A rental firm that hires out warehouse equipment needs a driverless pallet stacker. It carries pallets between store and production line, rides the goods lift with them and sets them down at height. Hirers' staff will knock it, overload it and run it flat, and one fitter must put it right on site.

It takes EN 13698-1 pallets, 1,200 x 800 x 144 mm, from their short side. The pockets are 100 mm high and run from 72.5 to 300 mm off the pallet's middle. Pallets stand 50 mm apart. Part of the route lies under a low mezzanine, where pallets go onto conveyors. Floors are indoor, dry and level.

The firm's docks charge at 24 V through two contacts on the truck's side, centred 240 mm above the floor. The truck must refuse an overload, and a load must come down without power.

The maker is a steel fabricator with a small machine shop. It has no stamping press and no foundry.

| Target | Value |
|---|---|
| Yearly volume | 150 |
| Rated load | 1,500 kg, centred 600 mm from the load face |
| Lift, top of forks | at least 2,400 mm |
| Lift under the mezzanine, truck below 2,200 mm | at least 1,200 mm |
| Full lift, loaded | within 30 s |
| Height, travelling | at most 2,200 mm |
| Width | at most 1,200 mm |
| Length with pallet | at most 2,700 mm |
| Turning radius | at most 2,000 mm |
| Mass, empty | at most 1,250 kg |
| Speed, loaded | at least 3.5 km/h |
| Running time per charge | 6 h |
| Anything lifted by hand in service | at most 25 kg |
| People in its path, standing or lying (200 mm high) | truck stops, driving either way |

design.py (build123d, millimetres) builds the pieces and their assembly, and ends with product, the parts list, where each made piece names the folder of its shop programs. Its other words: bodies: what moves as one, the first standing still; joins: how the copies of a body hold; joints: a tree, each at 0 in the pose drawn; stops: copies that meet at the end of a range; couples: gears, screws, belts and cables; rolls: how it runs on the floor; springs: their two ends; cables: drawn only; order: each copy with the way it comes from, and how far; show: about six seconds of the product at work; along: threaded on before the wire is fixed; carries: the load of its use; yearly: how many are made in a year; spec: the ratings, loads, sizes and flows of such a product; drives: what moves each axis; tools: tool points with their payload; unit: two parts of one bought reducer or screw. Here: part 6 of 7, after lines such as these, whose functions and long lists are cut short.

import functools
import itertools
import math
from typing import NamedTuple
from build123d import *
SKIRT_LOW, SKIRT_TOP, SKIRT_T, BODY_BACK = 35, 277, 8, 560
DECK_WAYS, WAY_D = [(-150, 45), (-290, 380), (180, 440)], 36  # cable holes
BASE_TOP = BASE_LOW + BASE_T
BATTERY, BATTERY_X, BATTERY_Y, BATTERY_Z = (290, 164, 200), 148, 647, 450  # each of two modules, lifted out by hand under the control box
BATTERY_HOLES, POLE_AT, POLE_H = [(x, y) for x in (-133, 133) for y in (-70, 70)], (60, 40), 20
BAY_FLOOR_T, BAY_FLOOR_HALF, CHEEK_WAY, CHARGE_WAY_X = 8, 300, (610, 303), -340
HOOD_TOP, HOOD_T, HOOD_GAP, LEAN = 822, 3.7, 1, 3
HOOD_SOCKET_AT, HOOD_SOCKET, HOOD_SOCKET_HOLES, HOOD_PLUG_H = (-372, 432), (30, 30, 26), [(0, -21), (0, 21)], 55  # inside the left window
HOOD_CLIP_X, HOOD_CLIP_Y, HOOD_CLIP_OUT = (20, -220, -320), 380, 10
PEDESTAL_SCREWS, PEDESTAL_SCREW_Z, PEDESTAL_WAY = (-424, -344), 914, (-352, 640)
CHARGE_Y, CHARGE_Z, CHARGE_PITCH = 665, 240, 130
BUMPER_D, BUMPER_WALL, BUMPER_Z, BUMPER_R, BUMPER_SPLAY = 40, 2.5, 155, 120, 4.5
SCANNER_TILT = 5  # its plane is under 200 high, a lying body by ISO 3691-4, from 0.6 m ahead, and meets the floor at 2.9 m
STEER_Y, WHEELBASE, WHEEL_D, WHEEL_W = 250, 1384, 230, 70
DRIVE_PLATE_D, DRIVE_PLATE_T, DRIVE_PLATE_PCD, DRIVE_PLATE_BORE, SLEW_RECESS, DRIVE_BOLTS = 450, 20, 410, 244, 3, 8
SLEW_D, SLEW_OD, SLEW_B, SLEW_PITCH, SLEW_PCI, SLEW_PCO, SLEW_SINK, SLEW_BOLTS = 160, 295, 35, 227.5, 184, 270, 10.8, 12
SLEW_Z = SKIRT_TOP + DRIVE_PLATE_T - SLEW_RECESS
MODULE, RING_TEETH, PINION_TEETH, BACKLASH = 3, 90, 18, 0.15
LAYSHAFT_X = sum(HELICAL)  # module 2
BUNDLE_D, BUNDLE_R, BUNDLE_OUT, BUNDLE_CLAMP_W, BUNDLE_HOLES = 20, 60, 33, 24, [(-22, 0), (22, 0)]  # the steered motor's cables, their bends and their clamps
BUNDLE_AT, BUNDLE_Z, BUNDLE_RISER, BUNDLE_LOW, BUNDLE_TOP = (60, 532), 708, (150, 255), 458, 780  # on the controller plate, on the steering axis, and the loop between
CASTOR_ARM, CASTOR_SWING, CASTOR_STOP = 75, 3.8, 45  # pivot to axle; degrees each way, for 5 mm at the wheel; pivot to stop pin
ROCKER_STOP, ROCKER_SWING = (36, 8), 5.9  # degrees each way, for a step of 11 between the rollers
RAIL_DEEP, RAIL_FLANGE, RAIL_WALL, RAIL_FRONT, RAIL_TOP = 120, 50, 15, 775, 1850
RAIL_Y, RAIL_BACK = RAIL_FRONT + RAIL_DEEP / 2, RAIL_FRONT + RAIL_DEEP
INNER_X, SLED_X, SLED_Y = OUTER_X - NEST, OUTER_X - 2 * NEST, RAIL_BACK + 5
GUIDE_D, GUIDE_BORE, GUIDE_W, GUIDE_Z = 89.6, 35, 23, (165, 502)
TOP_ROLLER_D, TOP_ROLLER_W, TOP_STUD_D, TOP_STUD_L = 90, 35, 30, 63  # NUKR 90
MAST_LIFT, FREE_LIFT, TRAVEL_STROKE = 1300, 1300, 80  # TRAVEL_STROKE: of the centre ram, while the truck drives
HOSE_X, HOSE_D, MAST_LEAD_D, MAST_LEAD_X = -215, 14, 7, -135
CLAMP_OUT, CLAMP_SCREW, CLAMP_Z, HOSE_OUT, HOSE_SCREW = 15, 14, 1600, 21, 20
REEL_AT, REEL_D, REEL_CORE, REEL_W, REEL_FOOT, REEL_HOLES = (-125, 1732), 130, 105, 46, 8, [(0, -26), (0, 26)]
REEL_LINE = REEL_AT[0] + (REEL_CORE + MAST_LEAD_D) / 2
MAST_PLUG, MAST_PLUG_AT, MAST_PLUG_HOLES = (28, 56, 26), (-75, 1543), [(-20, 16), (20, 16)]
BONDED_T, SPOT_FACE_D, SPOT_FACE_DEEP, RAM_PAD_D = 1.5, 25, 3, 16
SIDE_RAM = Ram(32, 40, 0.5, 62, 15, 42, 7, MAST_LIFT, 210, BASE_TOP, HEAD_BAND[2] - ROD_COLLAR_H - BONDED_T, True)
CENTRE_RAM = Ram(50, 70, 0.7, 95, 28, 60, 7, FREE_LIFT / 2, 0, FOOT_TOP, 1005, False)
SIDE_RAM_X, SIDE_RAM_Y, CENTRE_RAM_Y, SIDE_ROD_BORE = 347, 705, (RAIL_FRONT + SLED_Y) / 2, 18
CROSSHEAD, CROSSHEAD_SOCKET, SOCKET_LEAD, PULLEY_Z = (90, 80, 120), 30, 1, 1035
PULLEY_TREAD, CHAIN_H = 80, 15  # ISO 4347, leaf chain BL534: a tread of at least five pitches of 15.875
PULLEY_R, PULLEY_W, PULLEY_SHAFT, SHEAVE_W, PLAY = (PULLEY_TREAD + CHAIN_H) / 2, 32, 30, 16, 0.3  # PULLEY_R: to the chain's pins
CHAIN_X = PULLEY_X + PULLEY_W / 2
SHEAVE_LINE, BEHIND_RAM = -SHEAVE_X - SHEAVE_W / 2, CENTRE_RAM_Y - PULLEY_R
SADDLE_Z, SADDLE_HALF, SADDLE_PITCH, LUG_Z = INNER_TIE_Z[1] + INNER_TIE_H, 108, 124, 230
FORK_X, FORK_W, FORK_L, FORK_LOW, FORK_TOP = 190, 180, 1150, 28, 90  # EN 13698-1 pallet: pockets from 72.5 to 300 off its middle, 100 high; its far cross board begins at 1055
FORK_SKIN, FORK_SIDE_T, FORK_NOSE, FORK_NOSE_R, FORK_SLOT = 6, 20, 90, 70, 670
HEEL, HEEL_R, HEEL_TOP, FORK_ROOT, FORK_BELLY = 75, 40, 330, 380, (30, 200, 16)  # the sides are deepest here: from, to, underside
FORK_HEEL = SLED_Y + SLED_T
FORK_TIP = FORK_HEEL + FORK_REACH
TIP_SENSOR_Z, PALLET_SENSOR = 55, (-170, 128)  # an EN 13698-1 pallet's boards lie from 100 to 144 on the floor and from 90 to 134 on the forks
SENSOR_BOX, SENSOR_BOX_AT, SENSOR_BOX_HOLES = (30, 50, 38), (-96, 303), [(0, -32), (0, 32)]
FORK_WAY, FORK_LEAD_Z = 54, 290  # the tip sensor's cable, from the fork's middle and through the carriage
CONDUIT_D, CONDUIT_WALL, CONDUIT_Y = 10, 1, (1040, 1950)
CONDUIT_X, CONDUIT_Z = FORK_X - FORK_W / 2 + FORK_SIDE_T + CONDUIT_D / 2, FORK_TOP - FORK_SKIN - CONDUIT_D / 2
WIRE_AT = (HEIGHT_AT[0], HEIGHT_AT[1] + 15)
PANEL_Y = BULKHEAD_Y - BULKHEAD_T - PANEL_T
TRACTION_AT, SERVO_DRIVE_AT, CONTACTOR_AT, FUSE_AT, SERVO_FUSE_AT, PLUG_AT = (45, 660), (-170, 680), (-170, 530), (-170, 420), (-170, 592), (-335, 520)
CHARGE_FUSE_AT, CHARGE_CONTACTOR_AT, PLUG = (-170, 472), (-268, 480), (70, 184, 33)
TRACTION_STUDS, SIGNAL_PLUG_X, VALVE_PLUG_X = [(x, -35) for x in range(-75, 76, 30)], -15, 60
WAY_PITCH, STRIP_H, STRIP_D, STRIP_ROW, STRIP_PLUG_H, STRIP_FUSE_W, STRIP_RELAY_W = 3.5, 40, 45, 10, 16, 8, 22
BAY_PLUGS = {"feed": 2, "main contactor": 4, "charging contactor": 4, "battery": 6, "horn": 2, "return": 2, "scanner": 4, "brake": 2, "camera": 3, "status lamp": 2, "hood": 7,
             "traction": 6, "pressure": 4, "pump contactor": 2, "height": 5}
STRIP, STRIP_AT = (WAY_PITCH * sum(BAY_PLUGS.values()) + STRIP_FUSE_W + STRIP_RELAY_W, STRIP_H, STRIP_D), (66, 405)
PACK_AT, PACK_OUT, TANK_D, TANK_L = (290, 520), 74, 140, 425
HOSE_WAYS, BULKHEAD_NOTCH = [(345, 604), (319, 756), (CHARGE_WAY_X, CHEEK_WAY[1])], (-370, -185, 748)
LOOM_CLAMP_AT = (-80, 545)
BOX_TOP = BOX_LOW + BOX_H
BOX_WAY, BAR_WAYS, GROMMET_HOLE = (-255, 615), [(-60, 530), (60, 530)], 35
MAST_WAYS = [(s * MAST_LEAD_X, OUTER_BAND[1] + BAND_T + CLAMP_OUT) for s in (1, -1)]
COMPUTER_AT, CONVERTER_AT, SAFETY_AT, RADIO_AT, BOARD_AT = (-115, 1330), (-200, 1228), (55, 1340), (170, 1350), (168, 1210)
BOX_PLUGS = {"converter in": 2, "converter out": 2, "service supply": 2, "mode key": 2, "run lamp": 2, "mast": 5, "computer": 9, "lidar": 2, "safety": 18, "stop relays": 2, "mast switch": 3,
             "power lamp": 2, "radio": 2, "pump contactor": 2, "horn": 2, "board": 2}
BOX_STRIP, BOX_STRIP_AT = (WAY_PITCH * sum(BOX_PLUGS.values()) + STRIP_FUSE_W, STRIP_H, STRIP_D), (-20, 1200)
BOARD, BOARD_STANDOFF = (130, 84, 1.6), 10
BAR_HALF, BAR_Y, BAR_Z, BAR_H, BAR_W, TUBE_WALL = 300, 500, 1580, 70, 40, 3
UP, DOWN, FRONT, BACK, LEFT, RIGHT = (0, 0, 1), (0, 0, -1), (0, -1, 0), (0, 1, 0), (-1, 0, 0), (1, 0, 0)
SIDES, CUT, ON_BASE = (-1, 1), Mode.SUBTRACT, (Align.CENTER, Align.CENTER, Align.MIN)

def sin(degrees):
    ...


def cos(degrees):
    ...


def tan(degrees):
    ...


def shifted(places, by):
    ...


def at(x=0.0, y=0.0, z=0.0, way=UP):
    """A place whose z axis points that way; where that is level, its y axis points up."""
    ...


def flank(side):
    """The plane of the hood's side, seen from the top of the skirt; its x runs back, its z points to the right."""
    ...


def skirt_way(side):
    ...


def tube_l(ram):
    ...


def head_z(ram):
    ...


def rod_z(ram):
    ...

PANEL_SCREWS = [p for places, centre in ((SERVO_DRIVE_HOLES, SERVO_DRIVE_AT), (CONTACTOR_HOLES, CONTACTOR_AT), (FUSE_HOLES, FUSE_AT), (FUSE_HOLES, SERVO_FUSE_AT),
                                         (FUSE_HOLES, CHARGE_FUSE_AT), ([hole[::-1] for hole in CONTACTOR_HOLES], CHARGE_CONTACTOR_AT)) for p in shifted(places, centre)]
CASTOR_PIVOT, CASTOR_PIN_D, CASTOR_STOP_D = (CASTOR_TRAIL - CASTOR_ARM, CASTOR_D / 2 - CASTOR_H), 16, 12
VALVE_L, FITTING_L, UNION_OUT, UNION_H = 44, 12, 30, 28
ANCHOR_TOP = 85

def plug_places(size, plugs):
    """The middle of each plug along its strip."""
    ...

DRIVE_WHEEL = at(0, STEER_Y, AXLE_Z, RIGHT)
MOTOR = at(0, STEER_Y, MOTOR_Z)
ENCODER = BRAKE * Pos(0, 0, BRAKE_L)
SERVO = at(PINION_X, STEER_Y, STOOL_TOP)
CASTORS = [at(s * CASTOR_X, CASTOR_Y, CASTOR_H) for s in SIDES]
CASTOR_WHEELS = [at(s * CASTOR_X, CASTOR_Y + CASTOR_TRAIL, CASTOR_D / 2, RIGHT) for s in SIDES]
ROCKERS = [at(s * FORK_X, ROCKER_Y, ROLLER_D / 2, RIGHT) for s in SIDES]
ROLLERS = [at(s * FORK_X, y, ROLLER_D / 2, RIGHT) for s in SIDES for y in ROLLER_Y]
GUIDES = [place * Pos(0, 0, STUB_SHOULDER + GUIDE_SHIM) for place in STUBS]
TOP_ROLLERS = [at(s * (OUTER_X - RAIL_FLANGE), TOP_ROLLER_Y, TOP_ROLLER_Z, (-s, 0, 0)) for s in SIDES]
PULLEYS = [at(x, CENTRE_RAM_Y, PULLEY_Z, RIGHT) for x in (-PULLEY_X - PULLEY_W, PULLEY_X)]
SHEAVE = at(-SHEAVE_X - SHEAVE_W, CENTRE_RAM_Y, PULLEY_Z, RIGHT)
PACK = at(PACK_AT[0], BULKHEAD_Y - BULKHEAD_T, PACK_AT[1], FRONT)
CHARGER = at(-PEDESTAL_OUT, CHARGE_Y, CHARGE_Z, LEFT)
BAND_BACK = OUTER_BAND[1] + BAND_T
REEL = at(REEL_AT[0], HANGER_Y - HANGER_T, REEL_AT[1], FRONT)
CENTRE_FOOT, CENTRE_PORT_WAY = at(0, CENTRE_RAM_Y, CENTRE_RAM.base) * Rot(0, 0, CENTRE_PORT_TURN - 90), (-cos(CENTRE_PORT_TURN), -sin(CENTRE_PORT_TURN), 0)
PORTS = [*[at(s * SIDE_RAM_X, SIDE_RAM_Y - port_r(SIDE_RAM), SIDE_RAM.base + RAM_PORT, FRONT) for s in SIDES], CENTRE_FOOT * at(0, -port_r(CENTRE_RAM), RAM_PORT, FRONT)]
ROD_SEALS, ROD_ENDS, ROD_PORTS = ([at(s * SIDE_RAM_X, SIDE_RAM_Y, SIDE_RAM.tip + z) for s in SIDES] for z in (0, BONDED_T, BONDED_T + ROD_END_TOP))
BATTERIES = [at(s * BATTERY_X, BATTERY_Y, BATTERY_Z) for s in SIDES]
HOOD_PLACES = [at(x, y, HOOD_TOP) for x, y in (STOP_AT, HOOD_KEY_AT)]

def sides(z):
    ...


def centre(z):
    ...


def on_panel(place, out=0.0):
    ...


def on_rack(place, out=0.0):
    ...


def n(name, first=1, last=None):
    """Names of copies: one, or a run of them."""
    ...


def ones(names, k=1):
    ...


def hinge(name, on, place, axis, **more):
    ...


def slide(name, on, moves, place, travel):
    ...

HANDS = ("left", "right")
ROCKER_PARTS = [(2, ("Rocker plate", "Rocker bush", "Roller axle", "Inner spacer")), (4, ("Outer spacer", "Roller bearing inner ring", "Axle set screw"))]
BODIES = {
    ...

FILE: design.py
    "inner mast": ones("Foot plate, Head plate, Head band, Cable hanger, Stop plate, Rod union, Rod plug, Centre foot, Centre barrel, Centre head, Centre gland, Rod guide strip, Breather, Centre wiper, Centre ram screw, Saddle, Saddle grommet, Barrel strap, Hose clamp, Reel spindle")
    + [c for name in ("Inner rail", "Inner tie", "Head gusset", "Side rod", "Side piston", "Stop tube", "Rod end", "Rod nut", "Union seal ring", "Union seal lip", "Saddle screw", "Chain anchor", "Reel screw") for c in n(name, 1, 2)]
    + [c for name in ("Stop plate screw", "Stub axle", "Guide race", "Guide clip", "Anchor nut") for c in n(name, 1, 4)]
    + ["Burst valve-3"] + n("Port seal ring", 3, 5) + n("Port seal lip", 3, 5) + n("Cable clamp", 2, 3) + n("Clamp screw", 2, 4) + n("Guide shim", 1, 8),
    "crosshead": ones("Centre rod, Centre piston, Centre piston seal, Guide strip, Crosshead, Rod set screw, Shaft set screw, Pulley shaft, Chain hoop") + n("Pulley washer", 1, 2) + n("Pulley clip", 1, 2) + n("Hoop screw", 1, 2),
    "carriage": ones("Carriage plate, Heel tie, Pallet stop, Sensor box, Wire screw") + [c for name in ("Carriage web", "Chain lug", "Fork top", "Fork nose", "Fork conduit", "Fork grommet", "Carriage grommet", "Sensor box screw") for c in n(name, 1, 2)]
    + n("Fork side", 1, 4) + n("Photo sensor", 1, 3) + n("Sensor nut", 1, 3) + n("Chain anchor", 3, 4) + n("Guide shim", 9, 16)
    + [c for name in ("Stub axle", "Guide race", "Guide clip", "Anchor nut") for c in n(name, 5, 8)],
    "cable sheave": ["Cable sheave-1"],
    "cable reel": ["Reel drum-1"],
    **{f"{hand} pulley": ones("Chain pulley", k) + n("Pulley bush", 2 * k - 1, 2 * k) for k, hand in enumerate(HANDS, 1)},
    **{f"{hand} castor": ones("Castor fork", k) + n("Castor spring", 2 * k - 1, 2 * k) for k, hand in enumerate(HANDS, 1)},
    **{f"{hand} castor arm": ones("Castor arm", k) for k, hand in enumerate(HANDS, 1)},
    **{f"{hand} castor wheel": ones("Castor wheel, Castor tyre", k) for k, hand in enumerate(HANDS, 1)},
    **{f"{hand} rocker": [c for count, names in ROCKER_PARTS for name in names for c in n(name, count * k + 1, count * (k + 1))] for k, hand in enumerate(HANDS)},
    **{f"{hand} top roller": ones("Top roller", k) for k, hand in enumerate(HANDS, 1)},
    **{f"load roller {k}": ones("Roller hub, Roller tyre", k) + n("Roller bearing outer ring", 2 * k - 1, 2 * k) for k in range(1, 5)},
    **{f"guide roller {k}": ones("Guide roller", k) for k in range(1, 9)},
}

JOINTS = [
    hinge("steering", "frame", at(0, STEER_Y, SLEW_Z + SLEW_B / 2), UP, range=[-90, 90]),
    hinge("traction", "steering", DRIVE_WHEEL, RIGHT),
    slide("mast lift", "frame", "inner mast", sides(head_z(SIDE_RAM))[0], MAST_LIFT),
    slide("free lift", "inner mast", "crosshead", centre(head_z(CENTRE_RAM)), CENTRE_RAM.stroke),
    slide("carriage", "inner mast", "carriage", at(0, RAIL_Y, GUIDE_Z[1]), FREE_LIFT),
    hinge("layshaft", "steering", at(LAYSHAFT_X, STEER_Y, 215), UP),
    hinge("drive rotor", "steering", MOTOR, UP),
    hinge("steering pinion", "frame", SERVO, UP),
    hinge("steering rotor", "frame", SERVO * Pos(0, 0, 110), UP),
    hinge("cable sheave", "crosshead", SHEAVE * Pos(0, 0, SHEAVE_W / 2), RIGHT),
    hinge("cable reel", "inner mast", REEL * Pos(0, 0, REEL_FOOT + REEL_W / 2), BACK),
    *[hinge(f"{hand} pulley", "crosshead", place * Pos(0, 0, PULLEY_W / 2), RIGHT) for hand, place in zip(HANDS, PULLEYS)],
    *[hinge(f"{hand} castor", "frame", place * Pos(0, 0, -18), UP) for hand, place in zip(HANDS, CASTORS)],
    *[hinge(f"{hand} castor arm", f"{hand} castor", place * Pos(0, *CASTOR_PIVOT), RIGHT, range=[-CASTOR_SWING, CASTOR_SWING], holds_by="load") for hand, place in zip(HANDS, CASTORS)],
    *[hinge(f"{hand} castor wheel", f"{hand} castor arm", place, RIGHT) for hand, place in zip(HANDS, CASTOR_WHEELS)],
    *[hinge(f"{hand} rocker", "frame", place, RIGHT, range=[-ROCKER_SWING, ROCKER_SWING], holds_by="load", after={"free lift": TRAVEL_STROKE}) for hand, place in zip(HANDS, ROCKERS)],
    *[hinge(f"load roller {k + 1}", f"{HANDS[k // 2]} rocker", place, RIGHT) for k, place in enumerate(ROLLERS)],
    *[hinge(f"{hand} top roller", "frame", place * Pos(0, 0, TOP_ROLLER_W / 2), RIGHT) for hand, place in zip(HANDS, TOP_ROLLERS)],
    *[hinge(f"guide roller {k}", "inner mast" if k < 5 else "carriage", place * Pos(0, 0, GUIDE_W / 2), RIGHT) for k, place in enumerate(GUIDES, 1)],
]


def joined(kind, one, others):
    return [[one, other, kind] for other in others]


def paired(kind, firsts, seconds):
    return [[a, b, kind] for a, b in zip(firsts, seconds)]


def twice(names):
    return [name for name in names for _ in range(2)]


# Welds are MAG fillets, but for the butt seams of the ram barrels and of the fork noses, over the sides' full height, and the stitches on sheet and conduits; the hood frames are welded from inside.
# Screws in the drive, the rockers, the mast and the carriage, the glands, the pistons and the rod ends go in with thread-locker; the chain anchors have lock nuts.
JOINS = [
    *joined("weld", "Base plate-1", n("Leg", 1, 2) + n("Cheek", 1, 2) + n("Outer rail", 1, 2) + ones("Rear wall, Bulkhead")),
    *paired("weld", twice(n("Leg", 1, 2)), n("Leg cheek", 1, 4)), *paired("weld", twice(n("Rocker stop", 1, 2)), n("Leg cheek", 1, 4)),
    *[j for one in ("Rear wall-1", "Bulkhead-1") for j in joined("weld", one, n("Cheek", 1, 2) + ["Bay floor-1"])],
    *paired("weld", n("Cheek", 1, 2), n("Outer rail", 1, 2)), *paired("weld", n("Outer rail", 1, 2), n("Roller lug", 1, 2)),
    *[j for one in n("Screen post", 1, 2) for j in joined("weld", one, ones("Rear wall, Mast tie"))],
    *joined("weld", "Deck-1", ones("Bulkhead, Skirt") + n("Castor seat", 1, 2) + n("Cheek", 1, 2)), *joined("weld", "Skirt-1", n("Hood frame", 1, 2) + n("Skirt tie", 1, 2)),
    *[j for k in (1, 2) for j in joined("weld", f"Cheek-{k}", ones("Skirt tie, Frame stay", k))], *paired("weld", n("Hood frame", 1, 2), n("Frame stay", 1, 2)),
    *joined("weld", "Cheek-1", n("Pedestal tab", 1, 3)), *joined("weld", "Cheek-2", n("Cover tab", 1, 2)),
    *[j for one in n("Outer rail", 1, 2) for j in joined("weld", one, n("Mast tie", 1, 2) + ["Outer band-1"])],
    *[j for one in n("Inner rail", 1, 2) for j in joined("weld", one, n("Inner tie", 1, 2) + ones("Foot plate, Head plate"))],
    ["Foot plate-1", "Inner tie-1", "weld"], *joined("weld", "Head plate-1", ones("Head band, Cable hanger") + n("Head gusset", 1, 2)), *paired("weld", n("Inner rail", 1, 2), n("Head gusset", 1, 2)),
    *joined("weld", "Steering stool-1", ones("Stool foot, Stool wall")), *joined("weld", "Gear guard-1", ["Gear lid-1", *n("Guard foot", 1, 3)]), ["Inner tie-2", "Saddle-1", "weld"],
    *paired("weld", twice(n("Inner rail", 1, 2) + n("Carriage web", 1, 2)), n("Stub axle", 1, 8)),
    *joined("weld", "Carriage plate-1", n("Carriage web", 1, 2) + n("Chain lug", 1, 2) + n("Fork side", 1, 4) + n("Fork top", 1, 2) + ones("Heel tie, Pallet stop")), *joined("weld", "Heel tie-1", n("Fork side", 1, 4)),
    *joined("weld", "Pallet stop-1", n("Fork side", 2, 3)), *paired("weld", twice(n("Fork nose", 1, 2)), n("Fork side", 1, 4)),
    *paired("weld", twice(n("Fork top", 1, 2)), n("Fork side", 1, 4)), *paired("weld", n("Fork top", 1, 2), n("Fork nose", 1, 2)), *paired("weld", n("Fork side", 2, 3), n("Fork conduit", 1, 2)),
    *[j for ram, k in (("Side", 1), ("Side", 2), ("Centre", 1)) for j in joined("weld", f"{ram} barrel-{k}", ones(f"{ram} foot, {ram} head", k))],
    *joined("weld", "Box shell-1", ones("Box floor, Box roof")), ["Scanner guard-1", "Guard rim-1", "weld"],
    *joined("weld", "Lamp bar-1", n("Bar arm", 1, 2) + ones("Post strut, Lamp plate")), *paired("weld", n("Bar arm", 1, 2), n("Arm pad", 1, 2)), ["Post strut-1", "Post pad-1", "weld"],
    *joined("weld", "Lidar post-1", ones("Post foot, Post cap") + n("Post sleeve", 1, 2)),
    *paired("weld", n("Bumper", 1, 2), n("Front bracket", 1, 2)), *paired("weld", n("Bumper", 1, 2), n("Side bracket", 1, 2)),
    *paired("press", twice(n("Bumper", 1, 2)), n("Bumper plug", 1, 4)), *joined("press", "Lamp bar-1", n("Bar plug", 1, 2)), *joined("press", "Box shell-1", n("Clinch nut", 1, 6)),
    *paired("press", twice(ones("Pedestal cap, Pedestal")), n("Clinch nut", 7, 10)), ["Post pad-1", "Post bush-1", "press"], ["Bulkhead-1", "Edge grommet-1", "clamp"],
    *paired("press", twice(n("Roller hub", 1, 4)), n("Roller bearing outer ring", 1, 8)), *paired("press", twice(n("Chain pulley", 1, 2)), n("Pulley bush", 1, 4)),
    *paired("press", n("Rocker plate", 1, 4), n("Rocker bush", 1, 4)), *joined("press", "Motor bracket-1", n("Clinch nut", 11, 12)),
    *joined("press", "Pedestal-1", n("Clinch nut", 13, 14)), *joined("glue", "Hood-1", n("Hood clip", 1, len(HOOD_CLIP_X))), ["Lamp bar-1", "Sign plate-1", "glue"],
    *paired("rests", n("Stop tube", 1, 2), n("Side piston", 1, 2)), *joined("linked", "Key cord-1", ones("Mode key, Key tag")),
    *paired("press", n("Side gland", 1, 2) + ["Centre piston-1"], n("Side rod seal", 1, 2) + ["Centre piston seal-1"]),  # u-cups are sprung into their grooves
    *paired("snap", n("Rocker pin", 1, 2), n("Axle clip", 1, 2)), *paired("snap", n("Stub axle", 1, 8), n("Guide clip", 1, 8)), *joined("snap", "Pulley shaft-1", n("Pulley clip", 1, 2)),
]


def put(names, way=None, travel=60, **more):
    names = [names] if isinstance(names, str) else names
    return {"put": names, **({"from": list(way), "travel": travel} if way else {}), **more}


def each(names, ways, travel=60):
    return [put(name, way, travel) for name, way in zip(names, ways)]


def group(name, steps, way, travel):
    return [{"group": name, "steps": steps}, put(f"@{name}", way, travel)]


OUTWARD = (LEFT, RIGHT)


def roller_steps(k):
    steps = [put(ones("Roller hub, Roller tyre", k)), put(ones("Roller bearing outer ring, Roller bearing inner ring", 2 * k - 1), LEFT, 20), put(f"Inner spacer-{k}", RIGHT),
             put(ones("Roller bearing outer ring, Roller bearing inner ring", 2 * k), RIGHT, 20)]
    return [put(f"Outer spacer-{2 * k - 1}", RIGHT, 100), *group(f"roller {k}", steps, RIGHT, 100), put(f"Outer spacer-{2 * k}", RIGHT, 20)]


def rocker_steps(k):
    a, b = 2 * k - 1, 2 * k
    plate = lambda j: [put(f"Rocker plate-{j}"), put(f"Rocker bush-{j}", RIGHT, 15)]
    steps = [*plate(a), put(n("Roller axle", a, b), RIGHT, 15), put(n("Axle set screw", 2 * a - 1, 2 * a), DOWN, 15), *roller_steps(a), *roller_steps(b),
             *group(f"rocker plate {b}", plate(b), RIGHT, 15), put(n("Axle set screw", 2 * b - 1, 2 * b), DOWN, 15)]
    shims = n("Rocker shim", 4 * k - 3, 4 * k)
    return [*group(f"rocker {k}", steps, DOWN, 70), put(shims[1:3], DOWN, 45), put(shims[0], LEFT, 10), put(f"Rocker pin-{k}", LEFT, 130), put(shims[3], RIGHT, 10), put(f"Axle clip-{k}", RIGHT, 10)]


def guide_steps(first):
    return [step for k, way in zip(range(first, first + 4), twice(OUTWARD))
            for step in (put(f"Guide shim-{2 * k - 1}", way, 35), put(ones("Guide race, Guide roller", k), way, 35), put(f"Guide shim-{2 * k}", way, 15), put(f"Guide clip-{k}", way, 15))]


def anchor_steps(first):
    return [step for k in (first, first + 1) for step in group(f"anchor {k}", [put(f"Chain anchor-{k}"), put(f"Anchor nut-{2 * k - 1}", DOWN, 55)], UP, 45) + [put(f"Anchor nut-{2 * k}", DOWN, 22)]]


def ram_steps(name, ram, k):
    """A side rod gets its end in soft jaws, and then its gland from below over a fitting cone, the seal's lips trailing."""
    one = lambda part: f"{name} {part}-{k}"
    seals = [put(one("rod seal"), UP, 35), put(one("O-ring"), DOWN, 15)] if ram.plunger else [put("Rod guide strip-1", in_place="wound")]
    gland = [put(one("gland")), *seals, put(one("wiper"), UP, 15)]
    tube = [put(one("barrel")), put(one("foot"), DOWN, 20), put(one("head"), UP, 20)]
    if ram.plunger:
        tube += [put(f"Bleed ring-{k}", FRONT, 10), put(f"Bleed screw-{k}", FRONT, 15)]
        return [*tube, *group(one("plunger"), [put(one("rod")), put(ones("Union seal ring, Union seal lip", k), UP, 10), put(f"Rod end-{k}", UP, 30), *group(one("sealing"), gland, DOWN, ram.tip - rod_z(ram)),
                                               put(f"Stop tube-{k}", DOWN, ram.stop), put(one("piston"), DOWN, 40)], UP, tube_l(ram) + 80)]
    return [*tube, put("Breather-1", FRONT, 15), *group(one("plunger"), [put(one("rod")), put(one("piston"), DOWN, 40), put(one("piston seal"), DOWN, 20), put("Guide strip-1", in_place="wound")], UP, tube_l(ram) + 80),
            *group(one("sealing"), gland, UP, ram.tip - head_z(ram) + 10)]


def bumper_steps(k, s):
    steps = [put(f"Bumper-{k}"), put(ones("Front bracket, Side bracket", k), DOWN), put(f"Bumper plug-{2 * k - 1}", (-s, 0, 0), 25), put(f"Bumper plug-{2 * k}", (s * sin(BUMPER_SPLAY), cos(BUMPER_SPLAY), 0), 25)]
    return [*group(f"bumper {k}", steps, (s * 0.7, -0.7, 0), 150), put(n("Bumper bolt", 2 * k - 1, 2 * k), FRONT, 20), put(n("Bumper bolt", 2 * k + 3, 2 * k + 4), skirt_way(s), 20)]


CHASSIS_STEPS = [
    put("Base plate-1"), put(n("Leg", 1, 2), DOWN), *each(n("Leg cheek", 1, 4), OUTWARD * 2, 30), put(n("Rocker stop", 1, 2), UP), put(n("Outer rail", 1, 2), UP), put(n("Roller lug", 1, 2), BACK), put("Rear wall-1", UP), put("Bay floor-1", FRONT),
    *each(n("Cheek", 1, 2), OUTWARD), put("Bulkhead-1", FRONT), put(n("Mast tie", 1, 2), FRONT), put(n("Screen post", 1, 2), FRONT), put("Outer band-1", FRONT, 130), put(n("Pedestal tab", 1, 3), LEFT), put(n("Cover tab", 1, 2), RIGHT),
    put("Deck-1", FRONT), put(n("Castor seat", 1, 2), DOWN), put(n("Skirt tie", 1, 2), DOWN), put("Skirt-1", FRONT, 600), put(n("Hood frame", 1, 2), UP), put(n("Frame stay", 1, 2), BACK, 40),
    put(n("Deck grommet", 1, 3) + n("Ram grommet", 1, 2) + ["Edge grommet-1"], UP, 30), put(["Bulkhead grommet-1", *n("Hose grommet", 1, 3)], FRONT, 20), put("Cheek grommet-1", LEFT, 20),
    *rocker_steps(1), *rocker_steps(2), put([*n("Skirt screw", 1, 3), "Rail screw-1"], FRONT, 15),
    put(n("Castor shim", 3, 4), DOWN, 140), put(n("Castor shim", 1, 2), DOWN, 140), *[put(ones("Castor plate, Castor fork, Castor arm, Castor wheel, Castor tyre", k) + n("Castor spring", 2 * k - 1, 2 * k), DOWN, 140) for k in (1, 2)], put(n("Castor bolt", 1, 8), DOWN, 20),
    put("Horn-1", DOWN, 230), put([*n("Horn screw", 1, 2), "Skirt screw-4"], skirt_way(-1), 20),
]
DRIVE_STEPS = [
    put("Drive plate-1"), put(ones("Slewing outer ring, Slewing inner ring"), UP), put(n("Slewing screw", 1, SLEW_BOLTS), UP, 100),
    put("Ring gear-1", UP), *group("stool", [put("Stool foot-1"), put("Steering stool-1", UP), put("Stool wall-1", LEFT)], LEFT, 100), put(n("Stool washer", 1, 4), UP, 15), put(n("Stool screw", 1, 4), UP, 30),
    put(ones("Gear case, Input pinion, Layshaft, Wheel shaft, Lip seal") + n("Taper cup", 1, 2) + n("Taper cone", 1, 2), DOWN),
    put(ones("Drive rim, Drive tyre"), LEFT, 100), put(n("Wheel nut", 1, 5), LEFT, 50),
    *group("motor", [put(ones("Drive motor, Drive rotor")), put(n("Key", 1, 2), RIGHT, 20)], UP, 100), put(n("Motor screw", 1, SLEW_BOLTS), UP, 95),
    put(ones("Brake body, Brake plate, Brake disc"), UP, 80), put(n("Brake screw", 1, 3), UP, 65), put(ones("Motor encoder, Encoder hub"), UP, 45), put(n("Encoder screw", 1, 2), UP, 15), put("Hub set screw-1", RIGHT, 10),
    *group("motor bracket", [put("Motor bracket-1"), put(n("Clinch nut", 11, 12), FRONT, 10), put("Bundle clamp-2", BACK), put(n("Bundle screw", 3, 4), BACK, 20)], UP, 60), put(n("Motor bracket screw", 1, 2), UP, 15),
    *group("servo", [put(ones("Planetary case, Planetary output, Steering stator, Steering rotor, Steering encoder")), put("Key-3", (cos(180 / PINION_TEETH), sin(180 / PINION_TEETH), 0), 20),
                     put("Steering pinion-1", DOWN, 35), put("Pinion washer-1", DOWN, 10), put("Pinion screw-1", DOWN, 20)], UP, 60),
    put(n("Servo screw", 1, 4), UP, 20),
    *group("gear guard", [put("Gear guard-1"), put("Gear lid-1", UP), put(n("Guard foot", 1, 3), DOWN, 20)], UP, 380), put(n("Gear guard screw", 1, 3), UP, 15),
]
BAY_STEPS = [
    *group("drive", DRIVE_STEPS, UP, 800), put(n("Drive plate bolt", 1, DRIVE_BOLTS), UP, 500),
    *group("power pack", [put(ones("Pump manifold, Pump motor, Oil tank")), put(n("Pump flange screw", 1, 2), UP, 20), put(n("Pump flange screw", 3, 6), DOWN, 20),
                          put(ones("Port seal ring, Port seal lip", 6), LEFT, 10), put("Pressure sensor-1", LEFT, 20)], UP, 750), put(n("Pump screw", 1, 4), FRONT, 20),
    *group("controllers", [put("Controller plate-1"), put(ones("Traction controller, Steering controller, Main contactor, Main fuse, Steering fuse, Charging fuse, Charging contactor, Battery plug, Bay terminals, Bundle clamp") + ["Hose clamp-2"], FRONT),
                           put(n("Controller screw", 1, 4) + n("Panel screw", 1, len(PANEL_SCREWS)) + n("Bundle screw", 1, 2) + n("Plug screw", 1, 2) + n("Terminal screw", 1, 2) + ["Clamp screw-5"], FRONT, 50)], UP, 480),
    put(n("Controller plate screw", 1, 4), FRONT, 25), put("Hood rest-1", FRONT), put(n("Hood rest screw", 1, 2), FRONT, 15), put("Hood socket-1", UP), put(n("Hood socket screw", 1, 2), UP, 15),
]
CARRIAGE_STEPS = [
    put("Carriage plate-1"), put(n("Carriage web", 1, 2) + n("Chain lug", 1, 2), FRONT), *each(n("Stub axle", 5, 8), twice(OUTWARD), 20), put(n("Fork side", 1, 4), BACK), put(n("Fork top", 1, 2), UP, 260),
    put(ones("Heel tie, Pallet stop") + n("Fork nose", 1, 2), BACK), put(n("Fork conduit", 1, 2), DOWN), *guide_steps(5), put(n("Photo sensor", 1, 3), FRONT, 25), put(n("Sensor nut", 1, 2), FRONT, 45), put("Sensor nut-3", BACK, 15), *anchor_steps(3), put("Wire screw-1", DOWN, 15),
    put(n("Fork grommet", 1, 2), UP, 15), put(n("Carriage grommet", 1, 2), FRONT, 25), put("Sensor box-1", FRONT), put(n("Sensor box screw", 1, 2), FRONT, 15),
]
INNER_MAST_STEPS = [
    put("Foot plate-1"), put(n("Inner rail", 1, 2), UP), put(n("Inner tie", 1, 2), FRONT), put("Saddle-1", UP), put("Head plate-1", FRONT), put("Head band-1", FRONT, 280), put(["Cable hanger-1", *n("Head gusset", 1, 2)], DOWN),
    *each(n("Stub axle", 1, 4), twice(OUTWARD), 20), *guide_steps(1), put([*n("Cable clamp", 2, 3), "Hose clamp-1"], BACK), put(n("Clamp screw", 2, 4), BACK, 15),
    put(ones("Reel spindle, Reel drum"), DOWN, 140), put(n("Reel screw", 1, 2), BACK, 20), put("Saddle grommet-1", UP, 30), *anchor_steps(1),
    *group("centre ram", [*ram_steps("Centre", CENTRE_RAM, 1), put(ones("Port seal ring, Port seal lip", 3), CENTRE_PORT_WAY, 10), put("Burst valve-3", CENTRE_PORT_WAY, 20)], BACK, 200),
    put("Centre ram screw-1", DOWN, 40), put("Barrel strap-1", BACK), put(n("Saddle screw", 1, 2), BACK, 25),
    *group("carriage", CARRIAGE_STEPS, UP, RAIL_TOP), put("Stop plate-1", UP), put(n("Stop plate screw", 1, 4), UP, 35),
    *group("crosshead", [put("Crosshead-1"), put("Pulley shaft-1", RIGHT, 200), put("Shaft set screw-1", FRONT, 30),
                         *[step for k, way in zip((1, 2), OUTWARD) for step in group(f"pulley {k}", [put(f"Chain pulley-{k}"), *each(n("Pulley bush", 2 * k - 1, 2 * k), OUTWARD, 20)], way, 70)],
                         put("Cable sheave-1", LEFT, 30), *each(n("Pulley washer", 1, 2), OUTWARD, 10), *each(n("Pulley clip", 1, 2), OUTWARD, 10), put("Chain hoop-1", UP, 90), put(n("Hoop screw", 1, 2), UP, 15)], UP, 50),
    put("Rod set screw-1", FRONT, 15),
]
MAST_STEPS = [
    put("Height encoder-1", UP), put(n("Height encoder screw", 1, 2), UP, 20), put("Mast switch-1", UP, 20), put(n("Mast switch screw", 1, 2), UP, 45),
    *[step for k in (1, 2) for step in group(f"side ram {k}", ram_steps("Side", SIDE_RAM, k), UP, RAIL_TOP)], put(n("Side ram screw", 1, 2), DOWN, 35),
    *[put(ones("Port seal ring, Port seal lip", k), path=[[0, -20, 0], [0, 0, 750]]) for k in (1, 2)], put(n("Burst valve", 1, 2), path=[[0, -25, 0], [0, 0, 750]]),
    put(ones("Cable clamp, Mast plug"), BACK), put(["Clamp screw-1", *n("Mast plug screw", 1, 2)], BACK, 15),
    *group("inner mast", INNER_MAST_STEPS, UP, RAIL_TOP + 50), *[put(ones("Top roller stud, Top roller", k), way, 80) for k, way in enumerate((RIGHT, LEFT), 1)], *each(n("Top roller nut", 1, 2), OUTWARD, 30),
    put(n("Rod nut", 1, 2), UP, 20), *[put(ones("Port seal ring, Port seal lip", k), UP, 10) for k in (4, 5)], put(ones("Rod union, Rod plug"), UP, 20),
]
COVER_STEPS = [
    put("Side cover-1", RIGHT),
    *group("pedestal", [put("Pedestal-1"), put(n("Clinch nut", 9, 10) + n("Clinch nut", 13, 14), RIGHT, 100), *group("pedestal cap", [put("Pedestal cap-1"), put(n("Clinch nut", 7, 8), BACK, 10)], UP, 60),
                        put(n("Pedestal cap screw", 1, 2), FRONT, 15), put("Pedestal grommet-1", UP, 15), put("Service supply-1", UP), put(n("Supply screw", 1, 2), DOWN, 15),
                        put(["Charging plate-1", *n("Charging contact", 1, 2)], LEFT), put(n("Charging plate screw", 1, 2) + ones("Pedestal buffer, Pedestal screw"), LEFT, 20)], LEFT, 180),
    put(n("Cover screw", 1, 2), FRONT, 15), put(n("Cover screw", 3, 10), BACK, 15),
]
BOX_STEPS = [
    *group("box", [put("Box shell-1"), put("Box floor-1", DOWN), put("Box roof-1", UP), *[put(n("Clinch nut", 3 * k + 1, 3 * k + 3), path=[[0, 10, 0], [-60 * s, 0, 0], [0, -40, 0]]) for k, s in enumerate(SIDES)],
                   put("Box grommet-1", DOWN, 15), put(n("Box grommet", 2, 5), UP, 15),
                   *each(["Turn lamp-1", "Turn lamp-2", "Mode key-1"], (LEFT, RIGHT, LEFT)), *each(n("Panel nut", 6, 8), (RIGHT, LEFT, RIGHT), 50), put(n("Aerial", 1, 2), UP, 15),
                   *[put(f"Aerial nut-{k}", path=[[0, 0, -15], [-60 * s, 0, 0], [0, -80, 0]]) for k, s in enumerate(SIDES, 1)]], FRONT, 100),
    *group("rack", [put("Rack plate-1"), put(ones("Computer, Converter, Safety controller, Radio, Box terminals") + n("Standoff", 1, 4), FRONT), put("Interface board-1", FRONT, 20),
                    put(n("Rack screw", 1, 10) + n("Board screw", 1, 4), FRONT, 15)], FRONT, 240),
    put(n("Box screw", 1, 4), FRONT, 30),
    *group("face", [put("Box face-1"), put(ones("Display case, Display screen"), FRONT), put(n("Display screw", 1, 4), BACK, 10), put(ones("Run lamp, Power lamp, Halt button, Reset button, Service socket"), FRONT),
                    put(n("Panel nut", 1, 5), BACK, 50)], FRONT, 80),
    put(n("Face screw", 1, 6), FRONT, 15), put("Key tag-1", FRONT), put("Key cord-1", in_place="tied"),
]
POST_STEPS = [
    put("Lidar post-1"), put("Post foot-1", DOWN), put("Post cap-1", UP), put(n("Post sleeve", 1, 2), FRONT, 70), put(ones("Nose lamp body, Nose lamp lens"), DOWN), put("Nose lamp screw-1", UP, 20), put(n("Levelling bolt", 1, 3), DOWN, 70),
    put(n("Levelling nut", 1, 3), UP), put(n("Levelling nut", 4, 6), UP, 40),
    *group("lidar", [put("Levelling plate-1"), put(ones("Lidar base, Lidar window, Lidar cap"), UP), put(n("Lidar screw", 1, 3), DOWN, 15)], UP, 40), put(n("Levelling nut", 7, 9), UP, 25),
]
BAR_STEPS = [
    put("Lamp bar-1"), put(n("Bar arm", 1, 2), BACK), put(n("Arm pad", 1, 2), BACK), put("Post strut-1", FRONT), put("Post pad-1", FRONT), put("Lamp plate-1", UP),
    put("Post bush-1", FRONT, 100), put(n("Bar grommet", 1, 2), DOWN, 15), put(n("Lamp grommet", 1, 2), BACK, 15),
    put(ones("Beacon base, Beacon lens"), UP), put(ones("Spot body, Spot lens"), UP),
    *each(n("Nut plate", 1, 2), OUTWARD), put(n("Lamp arm", 1, 2), FRONT), put(n("Lamp arm screw", 1, 4), FRONT, 25), put(n("Lamp plate screw", 1, 4), DOWN, 15), *each(n("Bar plug", 1, 2), OUTWARD, 15), put("Sign plate-1", FRONT),
    *[put(ones("Line lamp body, Line lamp lens", k), BACK) for k in (1, 2)], put(n("Line lamp screw", 1, 2), FRONT, 25), *group("post", POST_STEPS, FRONT, 60), put(n("Post screw", 1, 2), FRONT, 75),
]
HOOD_STEPS = [put("Hood-1"), put(n("Cap washer", 1, 3), UP, 10), put("Hood cap-1", UP), put(n("Hood cap screw", 1, 3), DOWN, 15), put(ones("Stop button, Main key"), UP), put(n("Panel nut", 9, 10), DOWN, 50),
              put(n("Hood clip", 1, len(HOOD_CLIP_X)), DOWN, 20), put("Hood hatch-1", tuple(flank(1).z_dir), 20)]
BATTERY_LIFT = HOOD_TOP + 4 - BATTERY_Z  # leaves 80 for the hands under the control box
ORDER = [
    *CHASSIS_STEPS, *BAY_STEPS, *MAST_STEPS, *COVER_STEPS, *BOX_STEPS, *group("lamp bar", BAR_STEPS, FRONT, 100), put(n("Bar screw", 1, 4), BACK, 25),
    *group("hood", HOOD_STEPS, FRONT, 600), *[put(n(name, 5 * k + 1, 5 * k + 5), tuple(flank(s).z_dir * s), 15) for name in ("Hood sleeve", "Hood screw") for k, s in enumerate(SIDES)],
    put("Hood plug-1", path=[[0, 0, 25], [-150, 0, 0]]),
    *group("scanner", [put("Scanner bracket-1"), put(ones("Scanner body, Scanner window") + n("Scanner cover screw", 1, 4), FRONT, 120),
                       put(n("Scanner screw", 1, 4), (0, sin(SCANNER_TILT), -cos(SCANNER_TILT)), 15)], FRONT, 60), put(n("Scanner bracket screw", 1, 2), FRONT, 15),
    put(ones("Scanner grommet, Skirt grommet"), BACK, 20),
    *group("guard", [put("Scanner guard-1"), put("Guard rim-1", UP), put(["Camera body-1", *n("Camera emitter", 1, 2), *n("Camera lens", 1, 2)], FRONT), put(n("Camera screw", 1, 2), BACK, 15),
                     put("Status lamp-1", FRONT, 15), put(n("Status lamp screw", 1, 2), BACK, 15)], FRONT, 150),
    put(n("Guard screw", 1, 4), FRONT, 20), *bumper_steps(1, -1), *bumper_steps(2, 1),
    *[put(name, path=[[0, 0, BATTERY_LIFT], [0, -70, 0], [800, 0, 0]]) for name in n("Battery", 1, 2)], put(n("Battery screw", 1, 8), path=[[0, 0, 550], [0, -500, 0]]),
    put("Battery lid-1", path=[[0, 0, 90], [0, -300, 0]]), put(n("Lid screw", 1, 3), UP, 15), put("Mast screen-1", path=[[0, -57, 0], [750, 0, 0]]),
    *[put(n(name, 2 * k + 1, 2 * k + 2), path=[[0, -15, 0], [-60 * s, 0, 0], [0, -480, 0]]) for name in ("Screen sleeve", "Screen screw") for k, s in enumerate(SIDES)],
]

# ======== Cables, hoses and chains
RED, BLACK, GREY, ORANGE, GREEN = "red rubber", "black rubber", "grey rubber", "orange rubber", "green rubber"


def cable(d, finish, *route, r=None):
    """Runs along corner points with bends of three diameters; a name among the points is the body that carries the rest."""
    body, corners = "frame", []
    for item in route:
        if isinstance(item, str):
            body = item
        else:
            corners.append((body, Vector(item)))
    ways = [(b - a).normalized() for (_, a), (_, b) in zip(corners, corners[1:])]
    through = [(*corners[0], ways[0])]
    for (body, corner), a, b in zip(corners[1:-1], ways, ways[1:]):
        reach = (r or 3.2 * d) * tan(a.get_angle(b) / 2)
        through += [p for p in ((body, corner - a * reach, a), (body, corner + b * reach, b)) if (p[1] - through[-1][1]).length > 0.5]
    through.append((*corners[-1], ways[-1]))
    return {"d": d, "finish": finish, "through": [[body, [round(v, 2) for v in p], [round(v, 4) for v in way]] for body, p, way in through]}


def on(place, x=0.0, y=0.0, z=0.0):
    return tuple((place * Pos(x, y, z)).position)


def level(p, y):
    return (p[0], y, p[2])


def lead(d, finish, a, b, y):
    """From one socket to another, across the upright plane at y."""
    return cable(d, finish, a, level(a, y), level(b, y), b)


def over_pulley(x):
    near, far = PULLEY_R * tan(22.5), PULLEY_R
    return ["crosshead", *[(x, CENTRE_RAM_Y + y, PULLEY_Z + z) for y, z in ((-far, near), (-near, far), (near, far), (far, near))]]


def bay_pin(name):
    return on(on_panel(STRIP_AT), plug_places(STRIP, BAY_PLUGS)[name], -STRIP_ROW, STRIP_D)


def box_pin(name):
    return on(on_rack(BOX_STRIP_AT), plug_places(BOX_STRIP, BOX_PLUGS)[name], -STRIP_ROW, STRIP_D)


def module_pin(size, place, x):
    return on(on_rack(place), x, 12 - size[1] / 2, size[2] + 8)


def board_pin(place):
    return on(on_rack(BOARD_AT, BOARD_STANDOFF), *place, 12)


def stud(k, v=0.0, out=70):
    """The traction controller's studs: B+, B-, U, V, W, and the pump's -P."""
    return on(on_panel(TRACTION_AT) * Pos(*TRACTION_STUDS[k]), 0, v, out)


def traction_pin(x, plug=SIGNAL_PLUG_X):
    return on(on_panel(TRACTION_AT), plug + x, 36, 72)


def steering_pin(x, v):
    return on(on_panel(SERVO_DRIVE_AT), x, v, 56)


def to_bay(d, finish, plug, y, *route):
    return cable(d, finish, *route, level(bay_pin(plug), y), bay_pin(plug))


def from_nose(u, v, z, *start):
    """Up through the deck at its place (u, v) in the grommet, and round the drive at the height z."""
    way = shifted(DECK_WAYS, (u, v))[0]
    return [*start, (*way, start[-1][2]), (*way, z), (-255, 150, z), (-255, 420, z + 20)]


def from_box(d, finish, pin, y, way, *route):
    """From a socket in the control box, out through a grommet in its roof."""
    turn = [(way[0], y, BOX_TOP - 24), (*way, BOX_TOP - 24)] if way in MAST_WAYS else [(*way, BOX_TOP - 45)]
    return cable(d, finish, pin, level(pin, y), *turn, *route)


def into_bar(way, z):
    return [(*way, BOX_TOP + 25), (way[0], BAR_Y, BOX_TOP + 80), (way[0], BAR_Y, z)]


def spliced(first, *others):
    return {**first, "through": first["through"] + [p for other in others for p in other["through"][1:]]}


def beside(corners, offset):
    """The corners of a line that keeps its place beside another."""
    corners, offset = [Vector(p) for p in corners], Vector(offset)
    ways, line = [(b - a).normalized() for a, b in zip(corners, corners[1:])], []
    for corner, a, b in zip(corners, [ways[0], *ways], [*ways, ways[-1]]):
        offset = offset - a * (offset.dot(a + b) / a.dot(a + b))
        line.append(tuple(corner + offset))
    return line


def to_motor(d, finish, r, angle, start, low, end):
    """Through both clamps and the free loop between them, at its place (r, angle) in the bundle."""
    first, last = (BUNDLE_AT[0], PANEL_Y - BUNDLE_OUT), (0, STEER_Y)
    loop = beside([(*first, BUNDLE_AT[1]), (*first, BUNDLE_LOW), (*BUNDLE_RISER, BUNDLE_LOW), (*BUNDLE_RISER, BUNDLE_TOP), (*last, BUNDLE_TOP), (*last, BUNDLE_Z)], (r * cos(angle), r * sin(angle)))
    return spliced(cable(d, finish, *start, (*loop[0][:2], BUNDLE_AT[1] + BUNDLE_CLAMP_W + 4), loop[0]), cable(d, finish, *loop[:-1], "steering", loop[-1], r=BUNDLE_R),
                   cable(d, finish, "steering", loop[-1], (*loop[-1][:2], low), (*end[0][:2], low), *end))


def to_hood_plug(side, *route):
    """Through the clips under the hood's top, and down its left flank."""
    (x, y), v, z = HOOD_SOCKET_AT, 3.1 * side, HOOD_TOP - HOOD_T - HOOD_CLIP_OUT
    top = SKIRT_TOP + HOOD_SOCKET[2] + HOOD_PLUG_H
    return cable(6, GREY, *route[:2], *[(u, HOOD_CLIP_Y + v + aside, z) for u, aside in route[2:]], (x + 35, HOOD_CLIP_Y + v, z), (x, HOOD_CLIP_Y + v, z - 35), (x, y + v, top + 40), (x, y + v, top))


def fork_lead(s):
    x, bend, tip = s * (FORK_X - FORK_WAY), FORK_HEEL + HEEL / 2, FORK_TIP - FORK_SKIN - 40
    start = SENSOR_BOX_AT[0] + s * SENSOR_BOX[0] / 2
    across = [(start, 14), (x, 14)] if s < 0 else [(start, 3), (CHAIN_X + 22, 3), (x - 22, 14), (x, 14)]  # the right one lies on the carriage plate, behind the chains
    return cable(4, BLACK, "carriage", *[(u, SLED_Y - out, FORK_LEAD_Z) for u, out in across], (x, bend + 1, FORK_LEAD_Z), (x, bend, CONDUIT_Z - 6), (s * CONDUIT_X, bend + 60, CONDUIT_Z),
                 (s * CONDUIT_X, CONDUIT_Y[1] + 20, CONDUIT_Z), (s * FORK_X, tip - 60, TIP_SENSOR_Z), (s * FORK_X, tip, TIP_SENSOR_Z))


POLES = [on(place, s * POLE_AT[0], POLE_AT[1], BATTERY[2] + POLE_H) for place in BATTERIES for s in SIDES]  # plus and minus of each module
BMS_PINS = [on(place, s * POLE_AT[0], -POLE_AT[1], BATTERY[2]) for place in BATTERIES for s in SIDES]
PLUG_X, PLUG_Y, PLUG_ENDS = [PLUG_AT[0] - s * PLUG[0] / 4 for s in SIDES], PANEL_Y - PLUG[2] / 2, [PLUG_AT[1] + s * PLUG[1] / 2 for s in SIDES]
FUSE_STUDS, CONTACTOR_STUDS = [on(on_panel(FUSE_AT), x, 0, 38) for x in (-30, 30)], [on(on_panel(CONTACTOR_AT), x, 0, 82) for x in (16, -16)]

SERVO_FUSE_STUDS, CHARGE_FUSE_STUDS = ([on(on_panel(place), x, 0, 38) for x in (30, -30)] for place in (SERVO_FUSE_AT, CHARGE_FUSE_AT))
CHARGE_STUDS = [on(on_panel(CHARGE_CONTACTOR_AT), 0, v, 82) for v in (-16, 16)]
PUMP_CONTACTOR, PUMP_MINUS = on(PACK, -24, 145, PACK_OUT + 78), on(PACK, -57, 172, PACK_OUT)
MOTOR_BOX = [on(MOTOR, x, 95, 180) for x in (-9, 0, 9)]
LEFT_PORT, RIGHT_PORT, CENTRE_PORT = (on(place, z=BONDED_T + VALVE_L) for place in PORTS)
OUTLETS, HOSE_Y, BAY_HOSE_Y = [on(PACK, x, 38, 20) for x in (55, -55)], RAIL_FRONT + HOSE_OUT, 585
HOSE_BOW = 6  # the hoses pass the bulkhead in a bend
UNION = on(ROD_PORTS[0], UNION_OUT, 0, BONDED_T + UNION_H)
MAST_PLUG_ENDS = [(REEL_LINE, BAND_BACK + CLAMP_OUT, MAST_PLUG_AT[1] + s * MAST_PLUG[1] / 2) for s in SIDES]
LEFT_WAY, RIGHT_WAY = BAR_WAYS
LIDAR_WAY = (LEFT_WAY[0] + 6, LEFT_WAY[1])
LOOM_ENDS = on(on_panel(STRIP_AT), 10 - STRIP[0] / 2, STRIP_H / 2, STRIP_D - STRIP_PLUG_H / 2), on(on_rack(BOX_STRIP_AT), 10 - BOX_STRIP[0] / 2, STRIP_ROW, STRIP_D)
LOOM = [*[(LOOM_CLAMP_AT[0], PANEL_Y - HOSE_OUT, z) for z in (505, 794)], (-330, PANEL_Y - HOSE_OUT, 794), (*PEDESTAL_WAY, 794), (*PEDESTAL_WAY, 990), (*BOX_WAY, 1060), (*BOX_WAY, LOOM_ENDS[1][2])]

# Rails
#   Power, 24 V, 300 A: two battery modules in series, 350 A plug, 300 A fuse, 400 A main contactor, in 50 mm2. It feeds the traction
#     controller (250 A peak), the pump motor (180 A, 35 mm2) through its own contactor, and the steering controller (60 A peak, 6 mm2)
#     through a 50 A fuse. The controllers share the 300 A by CAN: traction gets 240 A, or 60 A while the pump runs. The frame carries no current.
#   Charging, 100 A, in 25 mm2: contact plate, charging contactor, 125 A fuse, then the main fuse and the plug. The battery's BMS closes
#     that contactor only when the computer reports the truck docked; at all other times, and with the plug pulled, the contacts are dead.
#   Keyed, 24 V, 15 A: main fuse, then the bay terminals' 15 A fuse and their relay, which the main key works; its return goes from the
#     bay terminals to B-. By the loom it feeds the converter, the interface board and the service supply.
#   Safe, 24 V, 5 A: from the box terminals' fuse through the safety controller's two stop relays in series, and down the loom. It alone
#     feeds the main contactor's coil (1 A), the brake (1.3 A) and the lowering valve's driver (0.8 A).
#   Lift, 24 V, 3 A: from the interface board through the safety controller's two lift relays in series and back. It feeds only the pump contactor's coil.
#   Clean, 24 V, 6 A: the converter. By the terminals it feeds computer and display, safety controller, radio, lidar, scanner, camera and the sensors.
# The loom has 25 cores: keyed rail 2 (1.5 mm2), clean rail 2, safe rail 1, stop button 4, scanner 2, camera 1, pressure 2, main contactor's
#   auxiliary contact 2, CAN and its screen 3, pump contactor 2, horn 2, status lamp 1, spare 1. No Ethernet passes a terminal.
# Drivers and inputs
#   Traction motor: three 16 mm2 phases from the traction controller, which reads the motor encoder, and drives the brake and the main
#     contactor's coil by the bay terminals. The motor's five cables are clamped at both ends of a free loop 0.7 m long, which full lock
#     twists by 130 degrees a metre.
#   Steering motor and its absolute encoder: the steering controller, a cable each. CAN joins both controllers, the battery, the height
#     encoder, the computer and the safety controller, which holds the truck to 0.3 m/s beyond 20 degrees of steer, forks first, and above 500 of lift.
#   Pump motor: its minus goes to the traction controller's chopper (-P), which ramps the lift and gives it a creep speed.
#   Lowering valve: the traction controller's proportional driver, by its own cable: 0 to 0.8 A, current-controlled with dither, set by CAN.
#   Interface board outputs 1 to 7: pump contactor and horn (by the loom), beacon, spot, line lamps, left turn lamp, right turn lamp.
#     The computer's isolated outputs take 24 V and 0 V from the board and switch its inputs; the eighth works the run lamp.
#   Stop button (two NC contacts, by the hood plug), scanner (two outputs) and the camera's switching output: the safety controller, by
#     the loom; so do the halt and reset buttons, directly. It works the status lamp. A stop opens all four relays: the drives are cut,
#     the brake drops and the lowering valve shuts.
#   Pressure sensor (two channels) and height encoder (CANopen Safety): the safety controller. It ends the lift at 110 % of the rated load:
#     105 bar up to 1280 of lift, 20 short of the change-over to the side rams, and 128 bar above. Both are pressures at the pump while it
#     lifts, friction and flow included, and are trimmed with a test load. An overload opens only the lift relays,
#     so the load can still be lowered; without power, the valve's knob lowers it.
#   Mast switch (it sees the inner ties pass): the safety controller, as a check on the height encoder.
#   Camera, lidar and radio: each has an unbroken Ethernet cable to the computer, and a lead from the terminals.
#   Fork tip sensors and pallet sensor: the computer, by the sensor box, the sheave, the spring reel and its slip rings, the mast plug and the box terminals.
#   There is no fan: the controllers' heat goes through their plate into the bulkhead.
CABLES = [
    *[cable(CHAIN_H, "blackened steel", "inner mast", (s * CHAIN_X, BEHIND_RAM, SADDLE_Z + ANCHOR_TOP), *over_pulley(s * CHAIN_X), "carriage", (s * CHAIN_X, CENTRE_RAM_Y + PULLEY_R, LUG_Z + ANCHOR_TOP), r=PULLEY_R) for s in SIDES],
    cable(1, "stainless steel", (*WIRE_AT, BASE_TOP + 90), "carriage", (*WIRE_AT, LUG_Z - 2)),
    # Thermoplastic hoses SAE 100R18, DN8, 210 bar: to both side rams, and from the left one's hollow rod to the centre ram; their ferrules are left off
    cable(HOSE_D, BLACK, OUTLETS[0], *[(HOSE_WAYS[0][0], y, HOSE_WAYS[0][1] + HOSE_BOW) for y in (OUTLETS[0][1], BAY_HOSE_Y)], level(RIGHT_PORT, BAY_HOSE_Y), RIGHT_PORT),
    cable(HOSE_D, BLACK, OUTLETS[1], (*OUTLETS[1][:2], HOSE_WAYS[1][1]), *[(HOSE_WAYS[1][0] + HOSE_BOW, y, HOSE_WAYS[1][1]) for y in (OUTLETS[1][1], BAY_HOSE_Y)],
          *[(x, BAY_HOSE_Y, 240) for x in (HOSE_WAYS[1][0] + HOSE_BOW, -SIDE_RAM_X)], level(LEFT_PORT, BAY_HOSE_Y), LEFT_PORT),
    cable(HOSE_D, BLACK, "inner mast", UNION, (HOSE_X, *UNION[1:]), (HOSE_X, HOSE_Y, UNION[2]), (HOSE_X, HOSE_Y, CENTRE_PORT[2]), CENTRE_PORT),
    # Power
    cable(13, RED, POLES[0], (*POLES[0][:2], 764), (PLUG_X[0], PLUG_Y, 764), (PLUG_X[0], PLUG_Y, PLUG_ENDS[1])),
    cable(13, BLACK, POLES[1], *[(*pole[:2], 720) for pole in POLES[1:3]], POLES[2]),
    cable(13, BLACK, POLES[3], (*POLES[3][:2], 779), (PLUG_X[1], 600, 779), (PLUG_X[1], PLUG_Y, 779), (PLUG_X[1], PLUG_Y, PLUG_ENDS[1])),
    cable(13, RED, (PLUG_X[0], PLUG_Y, PLUG_ENDS[0]), (PLUG_X[0], PLUG_Y, 365), (FUSE_STUDS[0][0], 472, 365), (FUSE_STUDS[0][0], 472, FUSE_AT[1] - 7)),
    lead(13, RED, FUSE_STUDS[1], CONTACTOR_STUDS[0], 370), lead(13, RED, CONTACTOR_STUDS[1], stud(0), 377),
    cable(13, BLACK, (PLUG_X[1], PLUG_Y, PLUG_ENDS[0]), (PLUG_X[1], PLUG_Y, 345), (-70, 455, 345), (-70, 455, 450), (0, 388, 545), level(stud(1), 388), stud(1)),
    cable(11, RED, stud(0, -8, 63), stud(0, -105, 63), (135, 425, 520), (165, *PUMP_CONTACTOR[1:]), PUMP_CONTACTOR),
    cable(11, BLACK, on(on_panel(TRACTION_AT) * Pos(*TRACTION_STUDS[5]), 8, 0, 63), (160, *stud(5, 0, 63)[1:]), (200, *PUMP_MINUS[1:]), PUMP_MINUS),
    *[to_motor(8, ORANGE, 4.7, angle, [stud(k, -8, 63), stud(k, -32, 63)], low, [end]) for k, angle, low, end in zip((2, 3, 4), (150, 270, 30), (662, 670, 678), MOTOR_BOX)],
    lead(6, RED, CONTACTOR_STUDS[1], SERVO_FUSE_STUDS[0], 398), lead(6, RED, SERVO_FUSE_STUDS[1], steering_pin(-35, -30), 424),
    lead(6, BLACK, steering_pin(-10, -30), stud(1, 4), 412), lead(8, ORANGE, steering_pin(25, -30), on(SERVO, 0, 56, 186), 345),
    *[cable(10, finish, on(CHARGER, v), (-432, CHARGE_Y - v, CHARGE_Z), *[(x, CHEEK_WAY[0] - v, CHEEK_WAY[1] + v) for x in (-432, CHARGE_WAY_X)], (CHARGE_WAY_X, 482, CHEEK_WAY[1] + v), *way)
      for finish, v, way in [(RED, 6, [(CHARGE_STUDS[0][0], 385, CHEEK_WAY[1] + 6), level(CHARGE_STUDS[0], 385), CHARGE_STUDS[0]]),
                             (BLACK, -6, [(-62, 484, CHEEK_WAY[1] - 6), (-62, 490, 435), (-14, 490, 480), (-14, 439, 575), stud(1, -6, 63)])]],
    lead(10, RED, CHARGE_STUDS[1], CHARGE_FUSE_STUDS[1], 385),
    cable(10, RED, CHARGE_FUSE_STUDS[0], level(CHARGE_FUSE_STUDS[0], 405), (-105, 405, 385), (FUSE_STUDS[1][0], 472, 365), (FUSE_STUDS[1][0], 472, FUSE_AT[1] - 7)),
    # Signals in the drive bay
    to_motor(5, GREY, 7.5, 210, [bay_pin("brake"), level(bay_pin("brake"), 415), (45, 415, 560)], 660, [on(ENCODER, -35, 45)]),
    to_motor(5, GREY, 7.5, 330, [traction_pin(15), level(traction_pin(15), 410), (75, 410, 560)], 660, [on(ENCODER, 18, 65, 15), on(ENCODER, 8, 28, 15)]),
    to_bay(5, GREY, "battery", 425, BMS_PINS[0], *[(x, y, 758) for x, y in (BMS_PINS[0][:2], (-215, 470), (-88, 425))], (-88, 425, 470)),
    cable(5, GREY, BMS_PINS[1], *[(*pin[:2], 700) for pin in BMS_PINS[1:3]], BMS_PINS[2]),
    to_bay(4, GREY, "charging contactor", 432, on(on_panel(CHARGE_CONTACTOR_AT), 0, -25, 25), on(on_panel(CHARGE_CONTACTOR_AT), 0, -90, 25), (-215, 445, 390), (-100, 432, 392), (-40, 432, 378)),
    to_bay(5, BLACK, "return", 415, stud(1, -5), level(stud(1, -5), 405), (20, 400, 560)),
    lead(5, GREY, steering_pin(-15, 28), on(SERVO, 0, 46, 228), 322), lead(5, GREY, steering_pin(15, 28), traction_pin(-22), 414),
    to_bay(7, GREY, "traction", 405, traction_pin(22), level(traction_pin(22), 408), (120, 405, 660)),
    to_bay(4, GREY, "main contactor", 435, on(on_panel(CONTACTOR_AT), 25, 0, 25), (-110, PANEL_Y - 25, CONTACTOR_AT[1]), (-100, 432, 460)),
    to_bay(5, RED, "feed", 420, on(on_panel(FUSE_AT), 37, 0, 32), (-105, PANEL_Y - 32, FUSE_AT[1]), (-100, 420, 405)),
    to_hood_plug(1, on(HOOD_PLACES[1], -9, 0, -25), on(HOOD_PLACES[1], -35, 0, -25), (-190, 0)),
